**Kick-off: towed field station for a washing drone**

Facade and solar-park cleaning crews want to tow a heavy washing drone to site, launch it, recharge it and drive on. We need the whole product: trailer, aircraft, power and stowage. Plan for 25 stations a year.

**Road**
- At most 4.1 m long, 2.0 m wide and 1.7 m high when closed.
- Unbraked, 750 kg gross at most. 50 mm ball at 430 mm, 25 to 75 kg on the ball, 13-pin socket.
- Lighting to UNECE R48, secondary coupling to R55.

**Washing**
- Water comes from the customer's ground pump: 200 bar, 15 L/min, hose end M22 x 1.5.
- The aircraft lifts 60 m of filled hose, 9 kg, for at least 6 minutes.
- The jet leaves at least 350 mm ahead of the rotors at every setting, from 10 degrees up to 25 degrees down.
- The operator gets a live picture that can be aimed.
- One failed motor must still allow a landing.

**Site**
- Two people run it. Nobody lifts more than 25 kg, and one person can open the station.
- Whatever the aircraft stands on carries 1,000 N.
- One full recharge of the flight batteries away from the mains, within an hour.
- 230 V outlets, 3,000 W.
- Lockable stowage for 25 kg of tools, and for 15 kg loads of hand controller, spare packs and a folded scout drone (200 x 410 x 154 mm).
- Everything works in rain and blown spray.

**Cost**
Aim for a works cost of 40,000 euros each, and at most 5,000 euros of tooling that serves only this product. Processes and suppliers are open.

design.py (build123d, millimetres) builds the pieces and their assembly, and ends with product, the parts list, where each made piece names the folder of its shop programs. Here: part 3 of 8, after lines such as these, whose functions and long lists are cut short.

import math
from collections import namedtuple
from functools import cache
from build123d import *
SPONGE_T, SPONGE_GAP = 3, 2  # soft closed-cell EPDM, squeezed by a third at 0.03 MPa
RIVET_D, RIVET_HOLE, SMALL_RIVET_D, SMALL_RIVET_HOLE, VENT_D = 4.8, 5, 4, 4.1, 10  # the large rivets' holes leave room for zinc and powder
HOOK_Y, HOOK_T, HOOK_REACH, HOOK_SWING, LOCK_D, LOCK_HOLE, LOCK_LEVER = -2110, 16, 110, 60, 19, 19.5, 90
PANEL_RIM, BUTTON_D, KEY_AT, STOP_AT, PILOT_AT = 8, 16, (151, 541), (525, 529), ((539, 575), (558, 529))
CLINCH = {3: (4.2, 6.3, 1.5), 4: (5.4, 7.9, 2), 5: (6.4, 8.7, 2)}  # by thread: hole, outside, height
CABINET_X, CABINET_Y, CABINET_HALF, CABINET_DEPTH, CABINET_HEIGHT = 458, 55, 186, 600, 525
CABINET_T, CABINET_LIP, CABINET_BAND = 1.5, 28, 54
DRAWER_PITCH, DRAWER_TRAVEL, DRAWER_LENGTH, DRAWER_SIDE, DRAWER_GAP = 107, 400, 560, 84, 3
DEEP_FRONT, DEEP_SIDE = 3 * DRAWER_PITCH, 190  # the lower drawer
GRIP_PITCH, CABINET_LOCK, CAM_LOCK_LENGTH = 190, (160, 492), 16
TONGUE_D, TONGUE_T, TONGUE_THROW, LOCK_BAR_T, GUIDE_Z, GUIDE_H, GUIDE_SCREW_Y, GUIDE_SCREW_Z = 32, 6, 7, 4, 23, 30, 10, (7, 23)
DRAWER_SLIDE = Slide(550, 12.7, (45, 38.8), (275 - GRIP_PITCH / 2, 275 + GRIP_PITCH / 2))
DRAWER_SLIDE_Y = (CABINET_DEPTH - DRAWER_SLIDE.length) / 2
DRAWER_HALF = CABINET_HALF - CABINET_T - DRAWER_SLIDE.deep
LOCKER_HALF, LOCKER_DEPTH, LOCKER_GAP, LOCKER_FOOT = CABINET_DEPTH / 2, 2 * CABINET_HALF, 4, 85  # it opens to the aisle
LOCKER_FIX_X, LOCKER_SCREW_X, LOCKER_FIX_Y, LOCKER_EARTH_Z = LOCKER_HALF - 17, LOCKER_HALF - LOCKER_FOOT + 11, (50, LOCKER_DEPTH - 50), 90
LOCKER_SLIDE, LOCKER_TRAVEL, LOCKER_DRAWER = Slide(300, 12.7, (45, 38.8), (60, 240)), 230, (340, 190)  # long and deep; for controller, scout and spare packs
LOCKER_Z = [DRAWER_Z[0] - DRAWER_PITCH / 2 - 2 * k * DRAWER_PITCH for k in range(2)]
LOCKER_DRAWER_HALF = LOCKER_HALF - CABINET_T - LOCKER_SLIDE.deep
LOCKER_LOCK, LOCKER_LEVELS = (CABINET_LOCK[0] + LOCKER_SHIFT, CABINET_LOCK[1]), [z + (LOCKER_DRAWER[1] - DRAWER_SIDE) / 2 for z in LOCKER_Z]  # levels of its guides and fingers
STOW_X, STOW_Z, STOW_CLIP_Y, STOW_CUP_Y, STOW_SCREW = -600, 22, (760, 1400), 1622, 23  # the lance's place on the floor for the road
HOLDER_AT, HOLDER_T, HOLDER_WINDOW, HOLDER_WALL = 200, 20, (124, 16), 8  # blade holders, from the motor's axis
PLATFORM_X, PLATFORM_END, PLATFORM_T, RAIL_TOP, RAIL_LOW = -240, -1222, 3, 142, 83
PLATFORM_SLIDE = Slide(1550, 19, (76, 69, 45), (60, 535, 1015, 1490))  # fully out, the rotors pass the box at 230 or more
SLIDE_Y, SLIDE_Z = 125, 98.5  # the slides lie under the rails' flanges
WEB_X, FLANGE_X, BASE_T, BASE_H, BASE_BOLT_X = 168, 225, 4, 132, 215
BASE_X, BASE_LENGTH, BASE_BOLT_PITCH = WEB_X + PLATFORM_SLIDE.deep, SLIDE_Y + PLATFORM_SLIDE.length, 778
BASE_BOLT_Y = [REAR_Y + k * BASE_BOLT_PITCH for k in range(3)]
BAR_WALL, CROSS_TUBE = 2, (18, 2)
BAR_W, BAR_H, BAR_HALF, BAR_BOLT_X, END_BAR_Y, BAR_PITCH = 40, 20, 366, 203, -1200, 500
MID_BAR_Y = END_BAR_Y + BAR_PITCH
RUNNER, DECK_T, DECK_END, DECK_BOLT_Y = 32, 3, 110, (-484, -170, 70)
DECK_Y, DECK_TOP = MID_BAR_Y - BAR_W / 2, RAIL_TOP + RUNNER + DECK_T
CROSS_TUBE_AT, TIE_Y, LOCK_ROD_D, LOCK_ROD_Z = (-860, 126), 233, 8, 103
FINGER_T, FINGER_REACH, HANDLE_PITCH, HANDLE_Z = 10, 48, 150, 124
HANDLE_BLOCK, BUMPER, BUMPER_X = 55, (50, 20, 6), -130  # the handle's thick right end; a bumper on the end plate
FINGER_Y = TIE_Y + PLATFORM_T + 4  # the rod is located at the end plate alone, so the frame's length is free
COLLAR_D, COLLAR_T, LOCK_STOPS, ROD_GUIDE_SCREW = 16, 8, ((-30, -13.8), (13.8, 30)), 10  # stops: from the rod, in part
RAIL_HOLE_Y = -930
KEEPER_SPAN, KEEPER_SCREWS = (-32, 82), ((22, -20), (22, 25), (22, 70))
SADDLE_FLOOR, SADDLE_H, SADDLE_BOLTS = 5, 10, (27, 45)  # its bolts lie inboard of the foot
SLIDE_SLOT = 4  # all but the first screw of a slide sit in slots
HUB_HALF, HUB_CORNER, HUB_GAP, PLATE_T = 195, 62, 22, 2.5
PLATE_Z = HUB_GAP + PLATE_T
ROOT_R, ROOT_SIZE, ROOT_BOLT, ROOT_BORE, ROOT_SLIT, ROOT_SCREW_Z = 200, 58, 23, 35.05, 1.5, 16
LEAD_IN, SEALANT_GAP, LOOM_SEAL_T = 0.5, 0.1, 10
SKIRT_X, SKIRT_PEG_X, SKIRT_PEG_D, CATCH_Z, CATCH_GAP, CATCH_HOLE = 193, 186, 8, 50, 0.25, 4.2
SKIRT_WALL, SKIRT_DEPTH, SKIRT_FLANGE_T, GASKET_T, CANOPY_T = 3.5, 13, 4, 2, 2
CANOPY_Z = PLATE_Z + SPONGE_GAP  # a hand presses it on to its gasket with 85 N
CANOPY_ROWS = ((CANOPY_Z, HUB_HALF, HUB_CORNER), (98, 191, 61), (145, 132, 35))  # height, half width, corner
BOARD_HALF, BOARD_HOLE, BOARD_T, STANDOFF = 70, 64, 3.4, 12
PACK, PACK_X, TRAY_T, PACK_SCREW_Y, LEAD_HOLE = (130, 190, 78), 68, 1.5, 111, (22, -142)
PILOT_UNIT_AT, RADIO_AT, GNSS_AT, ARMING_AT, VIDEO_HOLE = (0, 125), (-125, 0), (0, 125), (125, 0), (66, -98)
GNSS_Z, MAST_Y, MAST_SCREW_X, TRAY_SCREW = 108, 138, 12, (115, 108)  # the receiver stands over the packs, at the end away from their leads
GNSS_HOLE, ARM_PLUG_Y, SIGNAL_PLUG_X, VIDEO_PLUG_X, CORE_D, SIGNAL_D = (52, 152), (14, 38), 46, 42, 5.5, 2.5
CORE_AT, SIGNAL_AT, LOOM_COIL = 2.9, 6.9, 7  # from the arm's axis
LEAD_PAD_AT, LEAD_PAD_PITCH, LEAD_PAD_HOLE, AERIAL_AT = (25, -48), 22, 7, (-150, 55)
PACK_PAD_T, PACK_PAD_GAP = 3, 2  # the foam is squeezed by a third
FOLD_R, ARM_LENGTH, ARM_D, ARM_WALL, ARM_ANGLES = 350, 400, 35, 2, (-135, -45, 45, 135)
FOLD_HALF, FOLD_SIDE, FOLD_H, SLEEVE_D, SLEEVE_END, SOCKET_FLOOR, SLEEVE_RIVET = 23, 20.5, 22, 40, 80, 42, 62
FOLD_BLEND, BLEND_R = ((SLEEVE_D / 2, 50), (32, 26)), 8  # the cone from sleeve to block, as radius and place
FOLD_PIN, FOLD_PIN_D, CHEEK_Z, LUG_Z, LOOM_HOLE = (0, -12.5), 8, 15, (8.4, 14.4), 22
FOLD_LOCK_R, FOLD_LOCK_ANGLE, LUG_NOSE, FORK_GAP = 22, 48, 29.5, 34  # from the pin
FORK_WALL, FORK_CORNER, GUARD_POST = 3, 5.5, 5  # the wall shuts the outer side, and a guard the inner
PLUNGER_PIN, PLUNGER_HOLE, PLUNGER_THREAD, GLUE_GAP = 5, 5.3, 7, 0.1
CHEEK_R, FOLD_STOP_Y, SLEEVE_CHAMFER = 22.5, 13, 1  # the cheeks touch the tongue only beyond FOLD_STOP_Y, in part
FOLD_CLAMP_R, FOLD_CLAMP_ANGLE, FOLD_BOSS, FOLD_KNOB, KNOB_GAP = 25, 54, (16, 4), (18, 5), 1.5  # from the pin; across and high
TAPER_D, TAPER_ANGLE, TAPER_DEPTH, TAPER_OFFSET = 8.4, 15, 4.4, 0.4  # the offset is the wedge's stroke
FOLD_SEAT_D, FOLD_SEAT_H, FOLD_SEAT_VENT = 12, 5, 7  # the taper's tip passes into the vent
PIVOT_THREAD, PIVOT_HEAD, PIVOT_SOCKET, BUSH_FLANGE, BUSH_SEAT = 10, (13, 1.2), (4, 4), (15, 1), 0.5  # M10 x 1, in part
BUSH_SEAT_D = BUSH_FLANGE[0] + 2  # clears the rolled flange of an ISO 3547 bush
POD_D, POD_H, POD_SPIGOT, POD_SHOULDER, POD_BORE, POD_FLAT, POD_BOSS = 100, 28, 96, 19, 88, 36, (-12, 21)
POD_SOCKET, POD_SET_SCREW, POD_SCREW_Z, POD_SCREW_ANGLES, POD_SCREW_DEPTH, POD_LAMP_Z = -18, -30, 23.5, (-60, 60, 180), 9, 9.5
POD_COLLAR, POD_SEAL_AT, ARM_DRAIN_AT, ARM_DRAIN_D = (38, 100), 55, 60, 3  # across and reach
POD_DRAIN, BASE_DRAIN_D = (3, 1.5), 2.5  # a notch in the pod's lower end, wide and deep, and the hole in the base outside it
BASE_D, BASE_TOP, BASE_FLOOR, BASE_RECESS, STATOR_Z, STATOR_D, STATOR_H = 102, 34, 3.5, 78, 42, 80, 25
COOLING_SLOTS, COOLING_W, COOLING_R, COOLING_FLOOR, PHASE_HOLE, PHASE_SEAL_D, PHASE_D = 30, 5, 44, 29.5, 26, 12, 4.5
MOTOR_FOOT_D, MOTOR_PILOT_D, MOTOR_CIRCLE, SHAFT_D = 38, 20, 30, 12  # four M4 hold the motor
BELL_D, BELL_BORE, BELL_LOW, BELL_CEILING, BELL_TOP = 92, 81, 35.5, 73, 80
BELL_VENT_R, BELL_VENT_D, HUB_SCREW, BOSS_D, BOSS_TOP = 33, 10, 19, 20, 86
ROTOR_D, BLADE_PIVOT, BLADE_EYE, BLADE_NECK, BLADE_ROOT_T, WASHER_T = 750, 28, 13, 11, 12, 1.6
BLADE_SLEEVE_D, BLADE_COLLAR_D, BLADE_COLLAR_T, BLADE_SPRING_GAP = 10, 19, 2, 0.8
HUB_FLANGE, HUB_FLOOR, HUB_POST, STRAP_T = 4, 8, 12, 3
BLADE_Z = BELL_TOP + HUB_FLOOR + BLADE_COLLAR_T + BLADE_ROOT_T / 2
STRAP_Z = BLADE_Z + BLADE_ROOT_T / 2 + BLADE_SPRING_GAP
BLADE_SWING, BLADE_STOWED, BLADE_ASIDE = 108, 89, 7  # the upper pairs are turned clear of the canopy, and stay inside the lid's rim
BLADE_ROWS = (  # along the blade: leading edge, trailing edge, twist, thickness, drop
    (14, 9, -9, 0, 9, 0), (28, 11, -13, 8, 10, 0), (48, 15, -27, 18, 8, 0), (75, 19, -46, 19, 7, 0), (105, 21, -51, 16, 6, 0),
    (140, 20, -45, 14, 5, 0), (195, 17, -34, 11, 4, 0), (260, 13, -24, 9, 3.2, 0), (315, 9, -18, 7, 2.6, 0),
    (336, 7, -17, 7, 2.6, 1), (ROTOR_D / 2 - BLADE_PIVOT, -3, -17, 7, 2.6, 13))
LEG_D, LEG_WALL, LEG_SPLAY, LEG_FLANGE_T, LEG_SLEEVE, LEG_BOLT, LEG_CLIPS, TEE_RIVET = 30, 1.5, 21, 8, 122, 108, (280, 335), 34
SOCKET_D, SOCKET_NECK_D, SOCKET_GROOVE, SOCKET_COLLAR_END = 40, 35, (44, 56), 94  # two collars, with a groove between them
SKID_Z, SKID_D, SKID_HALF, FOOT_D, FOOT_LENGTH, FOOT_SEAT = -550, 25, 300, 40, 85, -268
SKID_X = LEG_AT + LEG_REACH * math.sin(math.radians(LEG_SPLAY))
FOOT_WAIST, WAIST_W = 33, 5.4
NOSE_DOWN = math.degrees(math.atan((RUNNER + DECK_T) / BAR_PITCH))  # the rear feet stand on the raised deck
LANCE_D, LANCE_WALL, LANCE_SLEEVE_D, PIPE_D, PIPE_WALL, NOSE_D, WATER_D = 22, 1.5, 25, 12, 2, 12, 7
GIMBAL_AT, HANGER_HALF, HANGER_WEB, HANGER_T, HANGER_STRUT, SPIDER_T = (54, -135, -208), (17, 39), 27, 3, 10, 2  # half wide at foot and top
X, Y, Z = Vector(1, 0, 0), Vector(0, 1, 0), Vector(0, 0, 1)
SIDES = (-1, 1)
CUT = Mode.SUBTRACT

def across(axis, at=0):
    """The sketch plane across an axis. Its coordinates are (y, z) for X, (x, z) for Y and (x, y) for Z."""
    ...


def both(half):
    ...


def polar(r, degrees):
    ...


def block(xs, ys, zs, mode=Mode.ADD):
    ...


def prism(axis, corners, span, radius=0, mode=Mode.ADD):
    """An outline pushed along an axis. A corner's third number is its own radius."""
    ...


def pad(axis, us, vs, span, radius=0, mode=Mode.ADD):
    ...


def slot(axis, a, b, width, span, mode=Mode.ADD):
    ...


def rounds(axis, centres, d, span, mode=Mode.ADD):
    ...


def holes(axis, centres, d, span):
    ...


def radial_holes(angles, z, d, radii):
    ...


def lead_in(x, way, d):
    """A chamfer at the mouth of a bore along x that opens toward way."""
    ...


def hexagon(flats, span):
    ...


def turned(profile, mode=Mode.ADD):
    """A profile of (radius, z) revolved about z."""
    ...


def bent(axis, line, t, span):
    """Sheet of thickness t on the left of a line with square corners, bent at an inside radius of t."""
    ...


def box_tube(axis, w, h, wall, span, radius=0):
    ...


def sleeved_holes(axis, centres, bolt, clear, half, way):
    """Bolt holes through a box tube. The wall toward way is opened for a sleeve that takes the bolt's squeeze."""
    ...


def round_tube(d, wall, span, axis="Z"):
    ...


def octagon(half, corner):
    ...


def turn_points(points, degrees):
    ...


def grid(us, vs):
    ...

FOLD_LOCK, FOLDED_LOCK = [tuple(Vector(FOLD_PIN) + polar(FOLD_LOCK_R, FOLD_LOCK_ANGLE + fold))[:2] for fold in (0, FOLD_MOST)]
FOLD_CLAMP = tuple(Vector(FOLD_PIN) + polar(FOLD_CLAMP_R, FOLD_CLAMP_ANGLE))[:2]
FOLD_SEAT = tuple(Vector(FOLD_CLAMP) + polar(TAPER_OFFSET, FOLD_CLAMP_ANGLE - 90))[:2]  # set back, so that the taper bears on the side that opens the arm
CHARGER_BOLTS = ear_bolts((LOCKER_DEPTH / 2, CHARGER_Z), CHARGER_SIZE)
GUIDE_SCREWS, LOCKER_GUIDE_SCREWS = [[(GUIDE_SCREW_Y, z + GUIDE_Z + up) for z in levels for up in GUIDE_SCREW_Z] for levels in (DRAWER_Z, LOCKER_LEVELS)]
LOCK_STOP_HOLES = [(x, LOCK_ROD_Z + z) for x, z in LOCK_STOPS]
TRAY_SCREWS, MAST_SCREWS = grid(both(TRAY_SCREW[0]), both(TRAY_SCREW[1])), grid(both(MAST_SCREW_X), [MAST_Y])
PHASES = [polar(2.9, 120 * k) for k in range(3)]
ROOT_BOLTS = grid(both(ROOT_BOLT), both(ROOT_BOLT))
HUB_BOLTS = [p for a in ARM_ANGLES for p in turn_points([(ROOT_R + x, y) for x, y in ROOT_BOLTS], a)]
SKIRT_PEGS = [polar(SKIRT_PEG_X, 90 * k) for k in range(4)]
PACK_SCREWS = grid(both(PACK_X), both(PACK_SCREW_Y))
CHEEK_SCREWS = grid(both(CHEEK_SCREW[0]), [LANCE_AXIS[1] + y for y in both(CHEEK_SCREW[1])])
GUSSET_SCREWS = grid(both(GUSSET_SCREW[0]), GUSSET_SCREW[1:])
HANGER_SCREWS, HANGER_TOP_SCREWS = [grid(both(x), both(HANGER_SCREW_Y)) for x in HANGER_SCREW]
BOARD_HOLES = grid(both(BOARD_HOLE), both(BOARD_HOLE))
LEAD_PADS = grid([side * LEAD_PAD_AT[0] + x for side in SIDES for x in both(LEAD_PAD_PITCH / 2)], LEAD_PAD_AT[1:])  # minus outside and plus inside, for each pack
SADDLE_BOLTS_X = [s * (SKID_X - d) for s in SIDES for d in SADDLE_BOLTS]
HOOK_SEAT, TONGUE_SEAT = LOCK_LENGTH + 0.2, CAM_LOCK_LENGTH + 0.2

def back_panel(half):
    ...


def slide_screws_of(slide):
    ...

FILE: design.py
def drawer_tray(half, length, deep, slide, grip_z, high=None):
    high = high or deep / 2
    low, edge = high - deep, 2 * CABINET_T
    bent("Y", [(-half, high), (-half, low), (half, low), (half, high)], CABINET_T, (edge, length - edge))
    bent("X", [(0, high), (0, low), (length, low), (length, high)], CABINET_T, both(half - edge))
    holes("X", slide_screws_of(slide), 4.5, both(half))
    holes("Y", grid(both(GRIP_PITCH / 2), [grip_z]), 4.5, (0, CABINET_T))
    pad("X", (TONGUE_SEAT - 2 * CABINET_T, TONGUE_SEAT + TONGUE_T), (high - 15, high + 5), (0, half), 1, CUT)  # for the lock bar


def cabinet_drawer(deep):
    with BuildPart() as drawer:
        drawer_tray(DRAWER_HALF, DRAWER_LENGTH, deep, DRAWER_SLIDE, 0, DRAWER_SIDE / 2)
    return drawer.part


def make_drawer():
    return cabinet_drawer(DRAWER_SIDE)


def make_deep_drawer():
    return cabinet_drawer(DEEP_SIDE)


def front_panel(half, pitch, grip_z):
    with BuildPart() as front:
        pad("Y", both(half), both((pitch - DRAWER_GAP) / 2), (0, CABINET_T), 3)
        holes("Y", grid(both(GRIP_PITCH / 2), [grip_z]), 4.5, (0, CABINET_T))
    return front.part


def make_drawer_front():
    return front_panel(CABINET_HALF, DRAWER_PITCH, 0)


def make_deep_front():
    return front_panel(CABINET_HALF, DEEP_FRONT, (DEEP_FRONT - DRAWER_PITCH) / 2)


LOCKER_SLIDE_HOLES = grid([DRAWER_SLIDE_Y + y for y in LOCKER_SLIDE.holes], LOCKER_Z)


def make_locker_side():
    """Origin at the middle of its outer foot, so that it serves on either side."""
    top, mid, web = CABINET_HEIGHT - CABINET_T, LOCKER_DEPTH / 2, (-CABINET_T, 0)
    with BuildPart() as side:
        bent("Y", [(-LOCKER_FOOT, 0), (0, 0), (0, top), (-CABINET_LIP, top)], CABINET_T, both(mid - 2 * CABINET_T - 0.5))
        holes("X", [(s * (y - mid), z) for s in SIDES for y, z in LOCKER_SLIDE_HOLES] + [(0, LOCKER_EARTH_Z)], 4.5, web)
        holes("X", [(y - mid, z) for y, z in CHARGER_BOLTS], 6.6, web)
        holes("X", [(y - mid, z) for y, z in LOCKER_GUIDE_SCREWS], 3.2, web)
        holes("Z", [(LOCKER_SCREW_X - LOCKER_HALF, y - mid) for y in LOCKER_FIX_Y], 5.3, (0, CABINET_T))
        holes("Z", [(LOCKER_FIX_X - LOCKER_HALF, y - mid) for y in LOCKER_FIX_Y], RIVET_HOLE, (top - CABINET_T, top))
    return side.part


def make_locker_top():
    """The flight packs stand on it while they charge."""
    with BuildPart() as top:
        bent("X", [(LOCKER_DEPTH, 0), (0, 0), (0, -CABINET_BAND)], CABINET_T, both(LOCKER_HALF))
        holes("Z", grid(both(LOCKER_FIX_X), LOCKER_FIX_Y), RIVET_HOLE, (-CABINET_T, 0))
        holes("Y", [(LOCKER_LOCK[0], LOCKER_LOCK[1] - CABINET_HEIGHT)], LOCK_HOLE, (0, CABINET_T))
    return top.part


def make_locker_back():
    return back_panel(LOCKER_HALF - CABINET_T)


def make_locker_drawer():
    with BuildPart() as drawer:
        drawer_tray(LOCKER_DRAWER_HALF, *LOCKER_DRAWER, LOCKER_SLIDE, DRAWER_PITCH / 2)
    return drawer.part


def make_locker_front():
    return front_panel(LOCKER_HALF, 2 * DRAWER_PITCH, DRAWER_PITCH / 2)


def make_drawer_grip():
    with BuildPart() as grip:
        pad("Y", both(GRIP_PITCH / 2 + 14), both(21), (-16, 0), 14)
        fillet(grip.edges().group_by(Axis.Y)[0], 5)
        pad("Y", both(GRIP_PITCH / 2 - 18), (-14, 8), (-16, 0), 4, CUT)
        holes("Y", grid(both(GRIP_PITCH / 2), [0]), 4, (-11, 0))
    return grip.part


# ======== Stowage for the road ========
def stow_foot(length):
    pad("Z", both(STOW_SCREW + 7), both(length / 2), (0, 4), 4)
    holes("Z", grid(both(STOW_SCREW), [0]), 5.3, (0, 4))


def make_lance_clip():
    """The lance's tube snaps in from above."""
    span, r = both(10), LANCE_D / 2
    with BuildPart() as clip:
        stow_foot(20)
        block(both(6), span, (0, STOW_Z))
        rounds("Y", [(0, STOW_Z)], LANCE_D + 5, span)
        prism("Y", [(-r - 2, STOW_Z), (r + 2, STOW_Z), (r + 4, STOW_Z + 14), (-r - 4, STOW_Z + 14)], span)
        holes("Y", [(0, STOW_Z)], LANCE_D - 0.4, span)
        prism("Y", [(1 - r, STOW_Z), (r - 1, STOW_Z), (r - 1, STOW_Z + 7), (r + 1.5, STOW_Z + 14), (-r - 1.5, STOW_Z + 14), (1 - r, STOW_Z + 7)], span, mode=CUT)
    return clip.part


def make_lance_cup():
    """It covers the lance's plug and O-ring, and stops the lance under braking."""
    with BuildPart() as cup:
        stow_foot(46)
        pad("Y", both(15), (0, STOW_Z + 15), both(23), 4)
        holes("Y", [(0, STOW_Z)], LANCE_D + 1, (-23, -2))
        holes("Y", [(0, STOW_Z)], NOSE_D + 2, (-2, 19))
    return cup.part


def make_blade_holder():
    """Pushed over the tips of an arm's folded blades and on to its tube, it ties both rotors to the arm. Origin on the tube's axis."""
    (w, h), span = HOLDER_WINDOW, (0, HOLDER_T)
    windows = [(HOLDER_AT * math.tan(math.radians(BLADE_ASIDE)), BLADE_Z), (0, -BLADE_Z)]
    with BuildPart() as holder:
        pad("Z", both(ARM_D / 2 + 14), both(BLADE_Z), span)
        for x, y in windows:
            slot("Z", (x - (w - h) / 2, y), (x + (w - h) / 2, y), h + 2 * HOLDER_WALL, span)
            slot("Z", (x - (w - h) / 2, y), (x + (w - h) / 2, y), h, span, CUT)
        holes("Z", [(0, 0)], ARM_D - 1, span)
        prism("Z", [(0, -12), (ARM_D / 2, -12), (ARM_D, -20), (ARM_D, 20), (ARM_D / 2, 12), (0, 12)], span, mode=CUT)
    return holder.part


# ======== Platform ========
def slide_holes(start, span):
    first, *others = [start + y for y in PLATFORM_SLIDE.holes]
    holes("X", [(first, SLIDE_Z)], 5.5, span)
    for y in others:
        slot("X", (y - SLIDE_SLOT / 2, SLIDE_Z), (y + SLIDE_SLOT / 2, SLIDE_Z), 5.5, span, CUT)


def slide_base(side):
    """Origin on the floor under the slide's face, at the rear of the box."""
    foot = BASE_BOLT_X - BASE_X
    with BuildPart() as base:
        bent("Y", [(0, BASE_H), (0, 0), (foot + 22, 0)], BASE_T, (0, BASE_LENGTH))
        prism("X", [(SLIDE_Y, RAIL_TOP), (SLIDE_Y, RAIL_LOW - 6), (-1, 30), (-1, RAIL_TOP)], (0, BASE_T), mode=CUT)
        slide_holes(SLIDE_Y, (0, BASE_T))
        holes("Z", grid([foot], BASE_BOLT_Y), 9, (0, BASE_T))
        if side < 0:
            mirror(about=Plane.YZ, mode=Mode.REPLACE)
    return base.part


def make_left_slide_base():
    return slide_base(-1)


def make_right_slide_base():
    return slide_base(1)


RAIL_BOLT_Y = (END_BAR_Y, MID_BAR_Y, *DECK_BOLT_Y)


def platform_rail(side):
    web = WEB_X - PLATFORM_T
    with BuildPart() as rail:
        bent("Y", [(FLANGE_X, RAIL_TOP), (web, RAIL_TOP), (web, RAIL_LOW)], PLATFORM_T, (0, PLATFORM_SLIDE.length))
        slide_holes(0, (web, WEB_X))
        holes("Z", [(BAR_BOLT_X, y - PLATFORM_END) for y in (*RAIL_BOLT_Y, RAIL_HOLE_Y)], 6.6, (RAIL_TOP - PLATFORM_T, RAIL_TOP))
        if side < 0:
            mirror(about=Plane.YZ, mode=Mode.REPLACE)
    return rail.part


def make_left_platform_rail():
    return platform_rail(-1)


def make_right_platform_rail():
    return platform_rail(1)


def make_end_plate():
    with BuildPart() as plate:
        prism("Y", [(-FLANGE_X, RAIL_TOP), (10 - FLANGE_X, RAIL_LOW, 10), (FLANGE_X - 10, RAIL_LOW, 10), (FLANGE_X, RAIL_TOP)], (-PLATFORM_T, 0))
        holes("Y", [(0, LOCK_ROD_Z)], LOCK_ROD_D + 0.3, (-PLATFORM_T, 0))
        holes("Y", grid(both(HANDLE_PITCH / 2), [HANDLE_Z]), 6.6, (-PLATFORM_T, 0))
        holes("Y", LOCK_STOP_HOLES, 5.1, (-PLATFORM_T, 0))
    return plate.part


def make_tie_plate():
    with BuildPart() as plate:
        pad("Y", both(WEB_X - PLATFORM_T), (RAIL_LOW, RAIL_TOP - 2 * PLATFORM_T), (0, PLATFORM_T))
        holes("Y", [(0, LOCK_ROD_Z)], LOCK_ROD_D + 0.3, (0, PLATFORM_T))
    return plate.part


def make_cross_tube():
    with BuildPart() as tube:
        round_tube(*CROSS_TUBE, both(WEB_X - PLATFORM_T), "X")
        holes("Z", grid(both(ROD_GUIDE_SCREW), [0]), 5.3, both(CROSS_TUBE[0]))
    return tube.part


def make_rod_guide():
    """Origin on the cross tube's axis; the lock rod runs through it."""
    rod = LOCK_ROD_Z - CROSS_TUBE_AT[1]
    with BuildPart() as guide:
        pad("Y", both(ROD_GUIDE_SCREW + 7), (rod - 9, -5), both(7), 3)
        holes("X", [(0, 0)], CROSS_TUBE[0], both(20))
        holes("Y", [(0, rod)], LOCK_ROD_D + 1, both(7))
        holes("Z", grid(both(ROD_GUIDE_SCREW), [0]), 3.8, (rod - 9, 0))
    return guide.part


def make_runner():
    with BuildPart() as runner:
        box_tube("Y", RUNNER, RUNNER, BAR_WALL, (0, DECK_END - DECK_Y))
        sleeved_holes("Z", [(0, y - DECK_Y) for y in RAIL_BOLT_Y[1:]], 6, 6.6, RUNNER, 1)
    return runner.part


def make_deck():
    with BuildPart() as deck:
        pad("Z", both(FLANGE_X), (0, DECK_END - DECK_Y), (-DECK_T, 0), 8)
        holes("Z", grid(both(BAR_BOLT_X), [y - DECK_Y for y in RAIL_BOLT_Y[1:]]), 6.6, (-DECK_T, 0))
    return deck.part


def make_skid_bar():
    with BuildPart() as bar:
        box_tube("X", BAR_W, BAR_H, BAR_WALL, both(BAR_HALF))
        sleeved_holes("Z", grid([*both(BAR_BOLT_X), *SADDLE_BOLTS_X], [0]), 6, 6.6, BAR_H, -1)
    return bar.part


def saddle_block(side):
    with BuildPart() as saddle:
        pad("Z", (-SADDLE_BOLTS[1] - 9, BAR_HALF - SKID_X), both(15), (0, SADDLE_H), 5)
        with Locations(Location((0, 0, SADDLE_FLOOR + FOOT_D / 2), (90 + NOSE_DOWN, 0, 0))):
            Cylinder(FOOT_WAIST / 2 + 0.5, 60, mode=CUT)
            with Locations(*[(0, 0, z) for z in both(17)]):
                Cylinder(FOOT_D / 2, 30, mode=CUT)  # leaves a rib for the foot's waist
        holes("Z", [(-x, 0) for x in SADDLE_BOLTS], 6.6, (0, SADDLE_H))
        if side < 0:
            mirror(about=Plane.YZ, mode=Mode.REPLACE)
    return saddle.part


def make_left_saddle():
    return saddle_block(-1)


def make_right_saddle():
    return saddle_block(1)


LOCK_ROD = (PLATFORM_END - PLATFORM_T - 0.6 - FINGER_T, FINGER_Y + FINGER_T)


def make_lock_rod():
    length = LOCK_ROD[1] - LOCK_ROD[0]
    with BuildPart() as rod:
        rounds("Y", [(0, 0)], LOCK_ROD_D, (0, length))
        holes("X", [(FINGER_T / 2, 0)], 4.1, both(LOCK_ROD_D))  # the fingers' screws cross the rod
        holes("Z", [(0, length - FINGER_T / 2)], 4.1, both(LOCK_ROD_D))
    return rod.part


def make_set_collar():
    """DIN 705; it sets the wave washer's preload."""
    with BuildPart() as collar:
        round_tube(COLLAR_D, (COLLAR_D - LOCK_ROD_D) / 2 - 0.02, (0, COLLAR_T), "Y")
        holes("Z", [(0, COLLAR_T / 2)], 4, (-COLLAR_D, 0))
    return collar.part


def make_lock_finger():
    with BuildPart() as finger:
        prism("Y", [(-13, 13, 8), (-8, -FINGER_REACH, 6), (8, -FINGER_REACH, 6), (13, 13, 8)], both(FINGER_T / 2))
        holes("Y", [(0, 0)], LOCK_ROD_D + 0.1, both(FINGER_T))
        holes("Z", [(0, 0)], 4, (0, 13))
    return finger.part


def make_keeper():
    top = RAIL_LOW - 6
    with BuildPart() as keeper:
        bent("Y", [(-PLATFORM_T / 2, top), (-PLATFORM_T / 2, 0), (36, 0)], PLATFORM_T, KEEPER_SPAN)
        block(both(PLATFORM_T), both(FINGER_T / 2 + 1), (LOCK_ROD_Z - FINGER_REACH - 4, top), CUT)
        holes("Z", KEEPER_SCREWS, 5.3, (0, PLATFORM_T))
    return keeper.part


def make_pull_handle():
    out, inner = HANDLE_PITCH / 2 + 10, HANDLE_PITCH / 2 - 10
    with BuildPart() as handle:
        prism("Z", [(-out, 0), (-out, -50, 18), (out, -50, 18), (out, 0), (out - HANDLE_BLOCK, 0), (out - HANDLE_BLOCK, -36, 8), (-inner, -36, 8), (-inner, 0)], both(11))
        pad("Z", (out - HANDLE_BLOCK + 12, out - 10), (-56, -20), (-24, 0), 4)
        holes("Y", grid(both(HANDLE_PITCH / 2), [0]), 6, (-14, 0))
    return handle.part


def make_end_bumper():
    with BuildPart() as bumper:
        pad("Y", both(BUMPER[0] / 2), both(BUMPER[1] / 2), (-BUMPER[2], 0), 3)
    return bumper.part


def hub_plate():
    prism("Z", octagon(HUB_HALF, HUB_CORNER), (0, PLATE_T), 8)
    holes("Z", HUB_BOLTS, 5.5, (0, PLATE_T))
    holes("Z", SKIRT_PEGS, SKIRT_PEG_D + 0.3, (0, PLATE_T))


def make_top_plate():
    with BuildPart() as plate:
        hub_plate()
        holes("Z", PACK_SCREWS, CLINCH[5][0], (0, PLATE_T))
        holes("Z", TRAY_SCREWS, CLINCH[4][0], (0, PLATE_T))
        holes("Z", MAST_SCREWS, 5.3, (0, PLATE_T))
        holes("Z", [p for a in ARM_ANGLES for p in turn_points([(ROOT_R, ROOT_BOLT)], a)], 7, (0, PLATE_T))  # for the root screws' key
        holes("Z", grid(both(LEAD_HOLE[0]), LEAD_HOLE[1:]), 30, (0, PLATE_T))
        holes("Z", [GNSS_HOLE], 12, (0, PLATE_T))
        pad("Z", both(110), both(78), (0, PLATE_T), 15, CUT)  # the power board is wired and changed through here
    return plate.part


def make_bottom_plate():
    with BuildPart() as plate:
        hub_plate()
        holes("Z", BOARD_HOLES, 4.2, (0, PLATE_T))
        holes("Z", CHEEK_SCREWS, 5.5, (0, PLATE_T))
        holes("Z", [(GIMBAL_AT[0] + x, GIMBAL_AT[1] + y) for x, y in HANGER_TOP_SCREWS] + GUSSET_SCREWS, 4.5, (0, PLATE_T))
        holes("Z", [ARMING_AT], BUTTON_D + 0.2, (0, PLATE_T))
        holes("Z", [VIDEO_HOLE], 16, (0, PLATE_T))
        holes("Z", [AERIAL_AT], 6.6, (0, PLATE_T))
    return plate.part


def make_hub_skirt():
    """The +x side; origin at the middle of its outer face. A peg in each plate and its ends on the root clamps locate it; it is bedded in sealant."""
    end, peg = HUB_HALF - HUB_CORNER, SKIRT_PEG_X - SKIRT_X
    wing = (SKIRT_X - end - (ROOT_SIZE / 2 + SEALANT_GAP) * math.sqrt(2)) / 2
    half = [(0, end), (-wing, end + wing), (-wing - 4, end + wing - 4), (-SKIRT_WALL, end - 8 + SKIRT_WALL)]
    with BuildPart() as skirt:
        prism("Z", half + [(x, -y) for x, y in half[::-1]], both(HUB_GAP))
        for side in SIDES:
            block((-SKIRT_DEPTH, -SKIRT_WALL), both(end + 2), (side * HUB_GAP, side * (HUB_GAP - SKIRT_FLANGE_T)))
            rounds("Z", [(peg, 0)], SKIRT_PEG_D, sorted((side * (HUB_GAP - SKIRT_FLANGE_T), side * (PLATE_Z - 0.2))))
        rounds("X", [(0, 0)], 13, (-10, HUB_HALF - SKIRT_X))
        holes("X", [(0, 0)], 6, (-7.5, HUB_HALF - SKIRT_X))
    return skirt.part


def make_root_clamp():
    screw = [(0, ROOT_BOLT)]
    with BuildPart() as clamp:
        block(both(ROOT_SIZE / 2), both(ROOT_SIZE / 2), both(HUB_GAP))
        holes("X", [(0, 0)], ROOT_BORE, both(ROOT_SIZE))
        block(both(ROOT_SIZE), (0, ROOT_SIZE), both(ROOT_SLIT / 2), CUT)
        holes("Z", ROOT_BOLTS, 5.5, both(HUB_GAP))
        holes("Z", screw, 5, (-HUB_GAP, 0))
        holes("Z", screw, 5.5, (0, HUB_GAP))
        holes("Z", screw, 9.5, (ROOT_SCREW_Z, HUB_GAP))
        holes("Y", [(0, 0)], 5, (-ROOT_SIZE, 0))  # a set screw enters the tube and clocks the arm
        lead_in(ROOT_SIZE / 2, 1, ROOT_BORE)
    return clamp.part


def make_root_seal():
    """It covers the clamp's slit and is stretched over the tube"""
    with BuildPart() as seal:
        pad("X", both(ROOT_SIZE / 2), both(HUB_GAP), (0, GASKET_T), 1)
        holes("X", [(0, 0)], ARM_D - 1, (0, GASKET_T))
    return seal.part


def make_loom_seal():
    """One shuts the stub tube round the cores, and one the arm tube ahead of the pod"""
    span = (0, LOOM_SEAL_T)
    with BuildPart() as seal:
        rounds("X", [(0, 0)], ARM_D - 2 * ARM_WALL - GLUE_GAP, span)
        holes("X", grid(both(CORE_AT), both(CORE_AT)), CORE_D, span)
        holes("X", grid([0], both(SIGNAL_AT)), SIGNAL_D, span)
    return seal.part


def make_receiver_mast():
    top, nose = GNSS_Z - PLATE_Z, GNSS_AT[1] - MAST_Y - 24
    with BuildPart() as mast:
        prism("X", [(-12, 0), (12, 0), (12, top), (nose, top), (nose, top - 3), (-12, top - 24)], both(MAST_SCREW_X + 7))
        pad("Y", both(MAST_SCREW_X + 3), (16, top - 6), (nose, 12), 4, CUT)
        holes("Z", grid(both(MAST_SCREW_X), [0]), 3.8, (0, 13))
    return mast.part


def canopy_body(inset, below=0):
    """The canopy's outer form, or the room inside it; below carries its sides further down."""
    (z0, half0, corner0), (z1, half1, corner1), (z2, half2, corner2) = CANOPY_ROWS
    lean = below / (z1 - z0)
    rows = [(z0 - below, half0 + (half0 - half1) * lean, corner0 + (corner0 - corner1) * lean), (z1, half1, corner1), (z2, half2, corner2)]
    shifts = ((0, 1), (0.45, 1.03), (1, 0.33))  # how far each row moves down and in for a wall of 1
    with BuildPart() as body:
        loft([Face(Wire.make_polygon([(x, y, z - down * inset) for x, y in octagon(half - aside * inset, corner - 0.59 * aside * inset)]))
              for (z, half, corner), (down, aside) in zip(rows, shifts)], ruled=True)
        fillet([e for e in body.edges() if e.center().Z > z0 - below + 1], 9 - inset)
    return body.part


CATCH_RIVETS = grid(both(11), [CATCH_Z])


def make_canopy():
    with BuildPart() as canopy:
        add(canopy_body(0))
        add(canopy_body(CANOPY_T, 2), mode=CUT)
        holes("Y", CATCH_RIVETS, CATCH_HOLE, both(HUB_HALF))
    return canopy.part


def make_canopy_gasket():
    with BuildPart() as gasket:
        prism("Z", octagon(HUB_HALF, HUB_CORNER), (0, SPONGE_T), 9)
        prism("Z", octagon(HUB_HALF - 5, HUB_CORNER - 3), (0, SPONGE_T), 4, CUT)
    return gasket.part


CANOPY_LEAN = (CANOPY_ROWS[0][1] - CANOPY_ROWS[1][1]) / (CANOPY_ROWS[1][0] - CANOPY_Z)


def make_canopy_catch():
    top = CATCH_Z + 13
    with BuildPart() as catch:
        prism("X", [(-3, -12), (0, -12), (0, PLATE_Z), (-CATCH_GAP, CANOPY_Z), ((top - CANOPY_Z) * CANOPY_LEAN - CATCH_GAP, top), (-3, top)], both(20))
        fillet(catch.edges().filter_by(Axis.Y), 5)
        holes("Y", CATCH_RIVETS, CATCH_HOLE, both(5))
        holes("Y", [(0, 0)], 5.5, both(5))
    return catch.part


def make_battery_tray():
    half = PACK_X + PACK[0] / 2 + 2 * TRAY_T
    with BuildPart() as tray:
        bent("Y", [(-half, 20), (-half, 0), (half, 0), (half, 20)], TRAY_T, both(PACK_SCREW_Y + 11))
        holes("Z", PACK_SCREWS, 5.5, (0, TRAY_T))
        holes("Z", TRAY_SCREWS, 4.5, (0, TRAY_T))
    return tray.part


def make_battery_clamp():
    wall, foot, top = PACK[1] / 2 + 0.5, PACK_SCREW_Y + 9, PACK[2] + PACK_PAD_GAP
    with BuildPart() as clamp:
        bent("X", [(-foot, 0), (-wall, 0), (-wall, top), (wall, top), (wall, 0), (foot, 0)], TRAY_T, both(15))
        holes("Z", grid([0], both(PACK_SCREW_Y)), 5.5, (0, TRAY_T))
    return clamp.part


def make_battery_pad():
    with BuildPart() as foam:
        block(both(15), both(PACK[1] / 2 - 20), (-PACK_PAD_T, 0))
    return foam.part


def make_battery_divider():
    with BuildPart() as strip:
        block(both(PACK_X - PACK[0] / 2 - 0.5), both(PACK[1] / 2 - 20), (0, 20))
    return strip.part


def make_aerial():
    with BuildPart() as aerial:
        turned([(0, -11), (3, -11), (3, 0), (6, 0), (6, 14), (4, 70, 3), (0, 70)])
    return aerial.part


def cased(size, radius):
    with BuildPart() as case:
        pad("Z", both(size[0] / 2), both(size[1] / 2), (0, size[2]), radius + 1)
        fillet(case.edges().group_by(Axis.Z)[-1], radius)
    return case.part


def make_power_board():
    with BuildPart() as board:
        block(both(BOARD_HALF), both(BOARD_HALF), (0, BOARD_T))
        holes("Z", BOARD_HOLES, 3.2, (0, BOARD_T))
        holes("Z", LEAD_PADS, LEAD_PAD_HOLE, (0, BOARD_T))
    return board.part


# ======== Arms ========
STUB = (ROOT_R - ROOT_SIZE / 2 - FOLD_R, -SOCKET_FLOOR)
ARM_TUBE = (SOCKET_FLOOR, ARM_LENGTH + POD_SOCKET)


def make_stub_tube():
    with BuildPart() as tube:
        round_tube(ARM_D, ARM_WALL, STUB, "X")
        holes("Y", [(-SLEEVE_RIVET, 0)], SMALL_RIVET_HOLE, both(ARM_D))
        holes("Y", [(ROOT_R - FOLD_R, 0)], 5.1, (-ARM_D, 0))
    return tube.part


def make_arm_tube():
    with BuildPart() as tube:
        round_tube(ARM_D, ARM_WALL, ARM_TUBE, "X")
        holes("Y", [(SLEEVE_RIVET, 0)], SMALL_RIVET_HOLE, both(ARM_D))
        holes("Z", [(ARM_LENGTH + POD_SET_SCREW, 0)], 5.1, (0, ARM_D))
        holes("Z", [(ARM_LENGTH - ARM_DRAIN_AT, 0)], ARM_DRAIN_D, (-ARM_D, 0))  # what enters at the fold runs out ahead of the seal
    return tube.part


def make_pod_collar():
    """Origin on the motors' axis; its saddle end is bedded in sealant on the pod."""
    d, reach = POD_COLLAR
    with BuildPart() as collar:
        round_tube(d, (d - ARM_D) / 2 - GLUE_GAP, (-reach, 0), "X")
        holes("Z", [(0, 0)], POD_D + 2 * SEALANT_GAP, both(d))
        holes("Z", [(-ARM_DRAIN_AT, 0)], 2 * ARM_DRAIN_D, (-d, 0))
    return collar.part


def fold_body(way):
    """The block and the tube's sleeve of one half of the fold."""
    def xs(a, b):
        return sorted((way * a, way * b))
    neck, shoulder = FOLD_BLEND
    with BuildPart(mode=Mode.PRIVATE) as body:
        turned([(0, SLEEVE_END), (SLEEVE_D / 2 - SLEEVE_CHAMFER, SLEEVE_END), (SLEEVE_D / 2, SLEEVE_END - SLEEVE_CHAMFER),
                (*neck, BLEND_R), shoulder, (shoulder[0], FOLD_HALF), (0, FOLD_HALF)])
        block(both(FOLD_H), both(FOLD_SIDE), (0, SLEEVE_END), Mode.INTERSECT)
    add(body.part, rotation=(0, 90 * way, 0))
    holes("X", [(0, 0)], ARM_D + GLUE_GAP, xs(SOCKET_FLOOR, SLEEVE_END))
    lead_in(way * SLEEVE_END, way, ARM_D + GLUE_GAP)
    holes("X", [(0, 0)], LOOM_HOLE, xs(FOLD_HALF, SOCKET_FLOOR))
    holes("Y", [(way * SLEEVE_RIVET, 0)], SMALL_RIVET_HOLE, both(SLEEVE_D))

def make_fold_fork():
    stop = Vector(FOLD_HALF, FOLD_STOP_Y) - FOLD_PIN
    tangent = Vector(FOLD_PIN) + polar(CHEEK_R, stop.get_angle(X) - math.degrees(math.acos(CHEEK_R / stop.length)))
    with BuildPart() as fork:
        fold_body(-1)
        with BuildSketch(across("Z", -FOLD_H)):
            with Locations(FOLD_PIN):
                Circle(CHEEK_R)
            Polygon((-FOLD_HALF, -FOLD_SIDE), (0, -FOLD_SIDE), tuple(tangent)[:2], (FOLD_HALF, FOLD_STOP_Y), (FOLD_HALF, FOLD_SIDE), (-FOLD_HALF, FOLD_SIDE), align=None)
            Rectangle(2 * FOLD_HALF, 2 * FOLD_SIDE, mode=Mode.INTERSECT)
        extrude(amount=2 * FOLD_H)
        pad("Y", (-FORK_GAP, 2 * FOLD_HALF), both(CHEEK_Z), (-FOLD_HALF, FOLD_SIDE - FORK_WALL), FORK_CORNER, CUT)
        rounds("Z", [FOLD_CLAMP], FOLD_BOSS[0], (-FOLD_H - FOLD_BOSS[1], -FOLD_H))
        holes("Z", [FOLD_PIN], PIVOT_THREAD, both(FOLD_H))
        holes("Z", [FOLD_LOCK], PIVOT_THREAD, (0, FOLD_H))
        holes("Z", [FOLD_CLAMP], PIVOT_THREAD, (-FOLD_H - FOLD_BOSS[1], 0))
    return fork.part


def make_fold_guard():
    """It lines the fork's cable way and shuts the fold's inner side; the loom bends round its post."""
    span, (x, y) = both(LUG_Z[0] - 0.4), FOLD_PIN
    with BuildPart() as guard:
        rounds("X", [(0, 0)], LOOM_HOLE - 0.3, (-SOCKET_FLOOR, -FORK_GAP))
        prism("Z", [(-FORK_GAP, 0), (-FORK_GAP, 1 - FOLD_SIDE), (x + GUARD_POST + 2, 1 - FOLD_SIDE, 3), (x + GUARD_POST, y + GUARD_POST, 4), (x - GUARD_POST, y + GUARD_POST, 4),
                    (x - 2 * GUARD_POST, y), (3 - FORK_GAP, y), (3 - FORK_GAP, 0)], span)
        holes("X", [(0, 0)], LOOM_HOLE - 3, (-SOCKET_FLOOR, 3 - FORK_GAP))
    return guard.part


LUG_SIDE = FOLD_PIN[1] + LUG_NOSE


def make_fold_tongue():
    """The fold screw clamps the open arm by the lower lug. The plunger is its safety catch, in one hole of the upper lug, and holds it folded in the other."""
    with BuildPart() as tongue:
        for zs in (LUG_Z, (-LUG_Z[1], -LUG_Z[0])):
            prism("Z", [(-LUG_NOSE, -FOLD_SIDE, 7.5), (FOLD_HALF, -FOLD_SIDE), (FOLD_HALF, LUG_SIDE), (-LUG_NOSE, LUG_SIDE, LUG_NOSE)], zs)
        fold_body(1)
        holes("Z", [FOLD_PIN], FOLD_PIN_D + 2, both(FOLD_H))
        for side in SIDES:
            holes("Z", [FOLD_PIN], BUSH_SEAT_D, sorted((side * (LUG_Z[1] - BUSH_SEAT), side * FOLD_H)))
        holes("Z", [FOLD_LOCK, FOLDED_LOCK], PLUNGER_HOLE, (0, FOLD_H))
        holes("Z", [FOLD_SEAT], FOLD_SEAT_D, (-LUG_Z[1], FOLD_SEAT_H - LUG_Z[1]))
        holes("Z", [FOLD_SEAT], FOLD_SEAT_VENT, (-LUG_Z[1], 0))
    return tongue.part


PIN_R, PIN_TIP, PIN_SHOULDER, PIN_RELIEF = FOLD_PIN_D / 2 - 0.02, LUG_Z[0] - FOLD_H, CHEEK_Z - FOLD_H + 0.1, (4.2, (-1.5, 0))
FOLD_PIN_PROFILE = [(0, PIN_TIP), (PIN_R - 0.5, PIN_TIP), (PIN_R, PIN_TIP + 0.5), (PIN_R, PIN_SHOULDER), (PIVOT_THREAD / 2 - 0.6, PIN_SHOULDER),
                    (PIVOT_THREAD / 2, PIN_SHOULDER + 0.6), (PIVOT_THREAD / 2, 0), (0, 0)]


def ring_groove(r, zs):
    turned([(r, zs[0]), (r + 10, zs[0]), (r + 10, zs[1]), (r, zs[1])], CUT)


def make_fold_pin():
    """One is screwed through each cheek, so that no pin crosses the looms' way: folded, they bend at a radius of 20 or more."""
    with BuildPart() as pin:
        turned(FOLD_PIN_PROFILE)
        ring_groove(*PIN_RELIEF)
        rounds("Z", [(0, 0)], PIVOT_HEAD[0], (0, PIVOT_HEAD[1]))
        with BuildSketch(across("Z", PIVOT_HEAD[1])):
            RegularPolygon(PIVOT_SOCKET[0] / 2, 6, major_radius=False)
        extrude(amount=-PIVOT_SOCKET[1], mode=CUT)
    return pin.part


def make_fold_bush():
    """Its flange is the thrust face; origin under the flange."""
    bore, (flange, t), length = FOLD_PIN_D / 2 + 0.01, BUSH_FLANGE, LUG_Z[1] - BUSH_SEAT - LUG_Z[0]
    with BuildPart() as bush:
        turned([(bore, -length), (FOLD_PIN_D / 2 + 1, -length), (FOLD_PIN_D / 2 + 1, 0), (flange / 2, 0), (flange / 2, t), (bore, t)])
    return bush.part


KNOB_Z, TAPER = FOLD_H + FOLD_BOSS[1] + KNOB_GAP, math.tan(math.radians(TAPER_ANGLE))
TAPER_START, SCREW_THREAD_END = LUG_Z[1] - KNOB_Z, CHEEK_Z + 1.5 - KNOB_Z
SCREW_TIP = TAPER_START - TAPER_DEPTH
FOLD_SCREW_PROFILE = [(0, SCREW_TIP), (TAPER_D / 2 - TAPER_DEPTH * TAPER, SCREW_TIP), (TAPER_D / 2, TAPER_START), (TAPER_D / 2, SCREW_THREAD_END - 0.8),
                      (PIVOT_THREAD / 2, SCREW_THREAD_END), (PIVOT_THREAD / 2, 0), (FOLD_KNOB[0] / 2 - 0.5, 0), (FOLD_KNOB[0] / 2, 0.5), (FOLD_KNOB[0] / 2, FOLD_KNOB[1]), (0, FOLD_KNOB[1])]
SEAT_MOUTH = TAPER_D / 2 + TAPER_OFFSET
FOLD_SEAT_PROFILE = [(SEAT_MOUTH, 0), (SEAT_MOUTH - FOLD_SEAT_H * TAPER, -FOLD_SEAT_H), ((FOLD_SEAT_D - GLUE_GAP) / 2, -FOLD_SEAT_H), ((FOLD_SEAT_D - GLUE_GAP) / 2, 0)]


def make_fold_screw():
    """1.5 N m on its knurled head wedge the arm against its stop with 2 kN, or 50 N m, and take up the pivot's play"""
    with BuildPart() as screw:
        turned(FOLD_SCREW_PROFILE)
        ring_groove(*PIN_RELIEF)
    return screw.part


def make_fold_seat():
    """Origin at its mouth"""
    with BuildPart() as seat:
        turned(FOLD_SEAT_PROFILE)
    return seat.part


def make_plunger_body():
    with BuildPart() as body:
        rounds("Z", [(0, 0)], 10, (-PLUNGER_THREAD, 0))
        hexagon(12, (0, 2))
        holes("Z", [(0, 0)], PLUNGER_PIN + 0.06, (-PLUNGER_THREAD, 2))
    return body.part


def make_plunger_pin():
    tip, r = -PLUNGER_THREAD - PLUNGER_PIN, PLUNGER_PIN / 2
    with BuildPart() as pin:
        turned([(0, tip), (r - 0.4, tip), (r, tip + 0.4), (r, 2), (4, 2), (4, 5), (6, 6), (6, 9, 1.5), (0, 9)])
    return pin.part


POD_PROFILE = [(0, -POD_H), (POD_SPIGOT / 2 - 0.5, -POD_H), (POD_SPIGOT / 2, 0.5 - POD_H), (POD_SPIGOT / 2, -POD_SHOULDER), (POD_D / 2, -POD_SHOULDER)]
POD_PROFILE += [(r, -z) for r, z in POD_PROFILE[::-1]]


def make_pod():
    with BuildPart() as pod:
        turned(POD_PROFILE)
        with BuildSketch(across("Z", -POD_H)) as room:
            Circle(POD_BORE / 2)
            Rectangle(POD_D, 2 * POD_FLAT, mode=Mode.INTERSECT)
            with Locations((POD_BOSS[0], 0)):
                Rectangle(POD_D, 2 * POD_BOSS[1], align=(Align.MAX, Align.CENTER), mode=CUT)
            fillet(room.vertices(), 5.5)
        extrude(amount=2 * POD_H, mode=CUT)
        holes("X", [(0, 0)], ARM_D + GLUE_GAP, (-POD_D, POD_SOCKET))
        holes("X", [(0, 0)], LOOM_HOLE, (POD_SOCKET, 0))
        holes("Z", [(POD_SET_SCREW, 0)], 5, (0, POD_H))
        holes("X", grid([0], both(POD_LAMP_Z)), 4, (0, POD_D))
        block((0, POD_D), both(POD_DRAIN[0] / 2), (-POD_H, POD_DRAIN[1] - POD_H), CUT)
        for z in both(POD_SCREW_Z):
            radial_holes(POD_SCREW_ANGLES, z, 3, (POD_SPIGOT / 2 - POD_SCREW_DEPTH, POD_D))
    return pod.part


def make_pod_lamp():
    with BuildPart() as lamp:
        with BuildSketch(Plane.XZ.rotated((0, 0, -35))):
            with Locations((POD_D / 2 + 1.25, 0)):
                Rectangle(2.5, 10)
        revolve(axis=Axis.Z, revolution_arc=70)
    return lamp.part


# ======== Motors ========
SKIRT_R, BASE_SEAT = POD_SPIGOT / 2 + 0.04, BASE_TOP - BASE_FLOOR
BASE_PROFILE = [(SKIRT_R + 0.4, POD_SHOULDER), (BASE_D / 2, POD_SHOULDER), (BASE_D / 2, BASE_TOP - 3), (BASE_D / 2 - 3, BASE_TOP), (MOTOR_PILOT_D / 2, BASE_TOP),
                (MOTOR_PILOT_D / 2, BASE_SEAT), (BASE_RECESS / 2, BASE_SEAT), (BASE_RECESS / 2, POD_H), (SKIRT_R, POD_H), (SKIRT_R, POD_SHOULDER + 0.4)]
MOTOR_SCREWS = [polar(MOTOR_CIRCLE / 2, 45 + 90 * k) for k in range(4)]


def make_motor_base():
    with BuildPart() as base:
        turned(BASE_PROFILE)
        with BuildSketch(across("Z", COOLING_FLOOR)):
            with PolarLocations(COOLING_R + 6, COOLING_SLOTS):
                SlotCenterToCenter(12, COOLING_W)
        extrude(amount=BASE_TOP - COOLING_FLOOR, mode=CUT)
        holes("Z", [(PHASE_HOLE, 0)], PHASE_SEAL_D, (POD_H, BASE_TOP))
        holes("Z", MOTOR_SCREWS, 4.5, (POD_H, BASE_TOP))
        radial_holes(POD_SCREW_ANGLES, POD_SCREW_Z, 3.4, (SKIRT_R - 1, BASE_D))
        radial_holes([0], POD_H - POD_DRAIN[1], BASE_DRAIN_D, (SKIRT_R - 1, BASE_D))  # in the upper base the pod's spigot shuts it
    return base.part


def make_phase_seal():
    with BuildPart() as seal:
        rounds("Z", [(0, 0)], PHASE_SEAL_D - GLUE_GAP, (POD_H, BASE_TOP))
        holes("Z", PHASES, PHASE_D, (POD_H, BASE_TOP))
    return seal.part


def make_motor_stator():
    """The fixed part of the bought motor: pilot, foot and wound stator."""
    pilot, coil, top, bore = MOTOR_PILOT_D / 2 - 0.03, (24, 38), STATOR_Z + STATOR_H, SHAFT_D / 2 + 0.03
    with BuildPart() as stator:
        turned([(0, BASE_SEAT + 0.5), (pilot - 0.4, BASE_SEAT + 0.5), (pilot, BASE_SEAT + 0.9), (pilot, BASE_TOP), (MOTOR_FOOT_D / 2, BASE_TOP), (MOTOR_FOOT_D / 2, STATOR_Z),
                (coil[0], STATOR_Z), (coil[0], STATOR_Z - 4), (coil[1], STATOR_Z - 4), (STATOR_D / 2, STATOR_Z), (STATOR_D / 2, top), (coil[1], top + 4), (coil[0], top + 4), (coil[0], top),
                (bore + 3, top), (bore + 3, BELL_CEILING - 0.1), (bore, BELL_CEILING - 0.1), (bore, STATOR_Z), (bore + 2, STATOR_Z), (bore + 2, STATOR_Z - 3), (0, STATOR_Z - 3)])
        holes("Z", MOTOR_SCREWS, 4, (BASE_TOP, STATOR_Z))
    return stator.part


BELL_VENTS, HUB_SCREWS = [polar(BELL_VENT_R, 30 + 60 * k) for k in range(6)], grid([0], both(HUB_SCREW))


def make_motor_bell():
    """Its turning part: bell, magnets and shaft."""
    boss, shaft = BOSS_D / 2 - 0.03, SHAFT_D / 2
    with BuildPart() as bell:
        turned([(BELL_BORE / 2, BELL_LOW), (BELL_D / 2, BELL_LOW), (BELL_D / 2, BELL_TOP - 4), (BELL_D / 2 - 4, BELL_TOP), (boss, BELL_TOP), (boss, BOSS_TOP - 0.5), (boss - 0.5, BOSS_TOP), (0, BOSS_TOP),
                (0, STATOR_Z - 2), (shaft + 1.5, STATOR_Z - 2), (shaft + 1.5, STATOR_Z - 0.1), (shaft, STATOR_Z - 0.1), (shaft, BELL_CEILING), (BELL_BORE / 2, BELL_CEILING)])
        holes("Z", BELL_VENTS, BELL_VENT_D, (BELL_CEILING, BELL_TOP))
        holes("Z", HUB_SCREWS, 5, (BELL_CEILING, BELL_TOP))
    return bell.part


HUB_PILOT = BOSS_TOP - BELL_TOP + 0.5


def make_rotor_hub():
    with BuildPart() as hub:
        with BuildSketch() as flange:
            Circle(HUB_SCREW + 6)
            SlotCenterToCenter(2 * BLADE_PIVOT, 2 * BLADE_EYE)
            fillet(flange.vertices().filter_by(lambda v: abs(v.X) < BLADE_PIVOT - 1), 6)
        extrude(amount=HUB_FLANGE)
        slot("Z", (-BLADE_PIVOT, 0), (BLADE_PIVOT, 0), 2 * BLADE_EYE, (0, HUB_FLOOR))
        block(both(HUB_POST), both(BLADE_EYE), (0, STRAP_Z - BELL_TOP - 0.1))
        holes("Z", [(0, 0)], BOSS_D, (0, HUB_PILOT))
        holes("Z", grid(both(BLADE_PIVOT), [0]), 6, (0, HUB_FLOOR))
        holes("Z", HUB_SCREWS, 5.5, (0, HUB_FLANGE))
    return hub.part


BLADE_SLEEVE_LENGTH = STRAP_Z - BELL_TOP - HUB_FLOOR
BLADE_SLEEVE_PROFILE = [(3.05, 0), (BLADE_COLLAR_D / 2, 0), (BLADE_COLLAR_D / 2, BLADE_COLLAR_T), (BLADE_SLEEVE_D / 2, BLADE_COLLAR_T),
                        (BLADE_SLEEVE_D / 2, BLADE_SLEEVE_LENGTH), (3.05, BLADE_SLEEVE_LENGTH)]


def make_blade_sleeve():
    """The bolt clamps it, and the blade turns on it."""
    with BuildPart() as sleeve:
        turned(BLADE_SLEEVE_PROFILE)
    return sleeve.part


def disc_spring(t, height):
    """20 x 10.2, at its free height; it is pressed down to its gap."""
    with BuildPart() as spring:
        turned([(10, 0), (10, t), (5.1, height), (5.1, height - t)])
    return spring.part


def make_rotor_strap():
    with BuildPart() as strap:
        rounds("Z", grid(both(BLADE_PIVOT), [0]), 2 * BLADE_EYE - 2, (0, STRAP_T))
        block(both(BLADE_PIVOT), both(9), (0, STRAP_T))
        holes("Z", grid(both(BLADE_PIVOT), [0]), 6.3, (0, STRAP_T))
        holes("Z", [(0, 0)], 7, (0, STRAP_T))
    return strap.part


def blade_section(hand, x, lead, trail, twist, thick, drop):
    points = []
    for k in range(10):
        c, s = polar(1, 36 * k)
        y, z = (lead + trail) / 2 + (lead - trail) / 2 * c, thick / 2 * s * (1 + (0.45 if twist else 0) * c)
        (y, z), = turn_points([(y, z)], twist)
        points.append((x, hand * y, z - drop))
    return Face(Wire([Edge.make_spline(points, periodic=True, parameters=list(range(11)))]))


def blade(hand):
    """hand 1 turns anticlockwise, seen from above."""
    with BuildPart() as part:
        loft([blade_section(hand, *row) for row in BLADE_ROWS], ruled=True)
        rounds("Z", [(0, 0)], 2 * BLADE_EYE, both(BLADE_ROOT_T / 2))
        block((0, 22), both(BLADE_NECK), both(BLADE_ROOT_T / 2))
        holes("Z", [(0, 0)], BLADE_SLEEVE_D + 0.1, both(BLADE_ROOT_T))
    return part.part


# ======== Landing gear: legs run along -z ========
def make_leg_flange():
    with BuildPart() as flange:
        pad("Z", both(ROOT_SIZE / 2 + 2), both(ROOT_SIZE / 2 + 2), (0, LEG_FLANGE_T), 8)
        holes("Z", ROOT_BOLTS, 5, (0, LEG_FLANGE_T))
        holes("Z", [(0, 0)], 22, (0, LEG_FLANGE_T))
    return flange.part


LEG_SLEEVE_WALL = (SOCKET_D - LEG_D) / 2 - GLUE_GAP
SOCKET_END = [(SOCKET_NECK_D / 2 - 0.5, -LEG_SLEEVE), (SOCKET_NECK_D / 2, 0.5 - LEG_SLEEVE), (SOCKET_NECK_D / 2, -SOCKET_COLLAR_END), (SOCKET_D / 2 - 1, -SOCKET_COLLAR_END), (SOCKET_D / 2, 1 - SOCKET_COLLAR_END)]
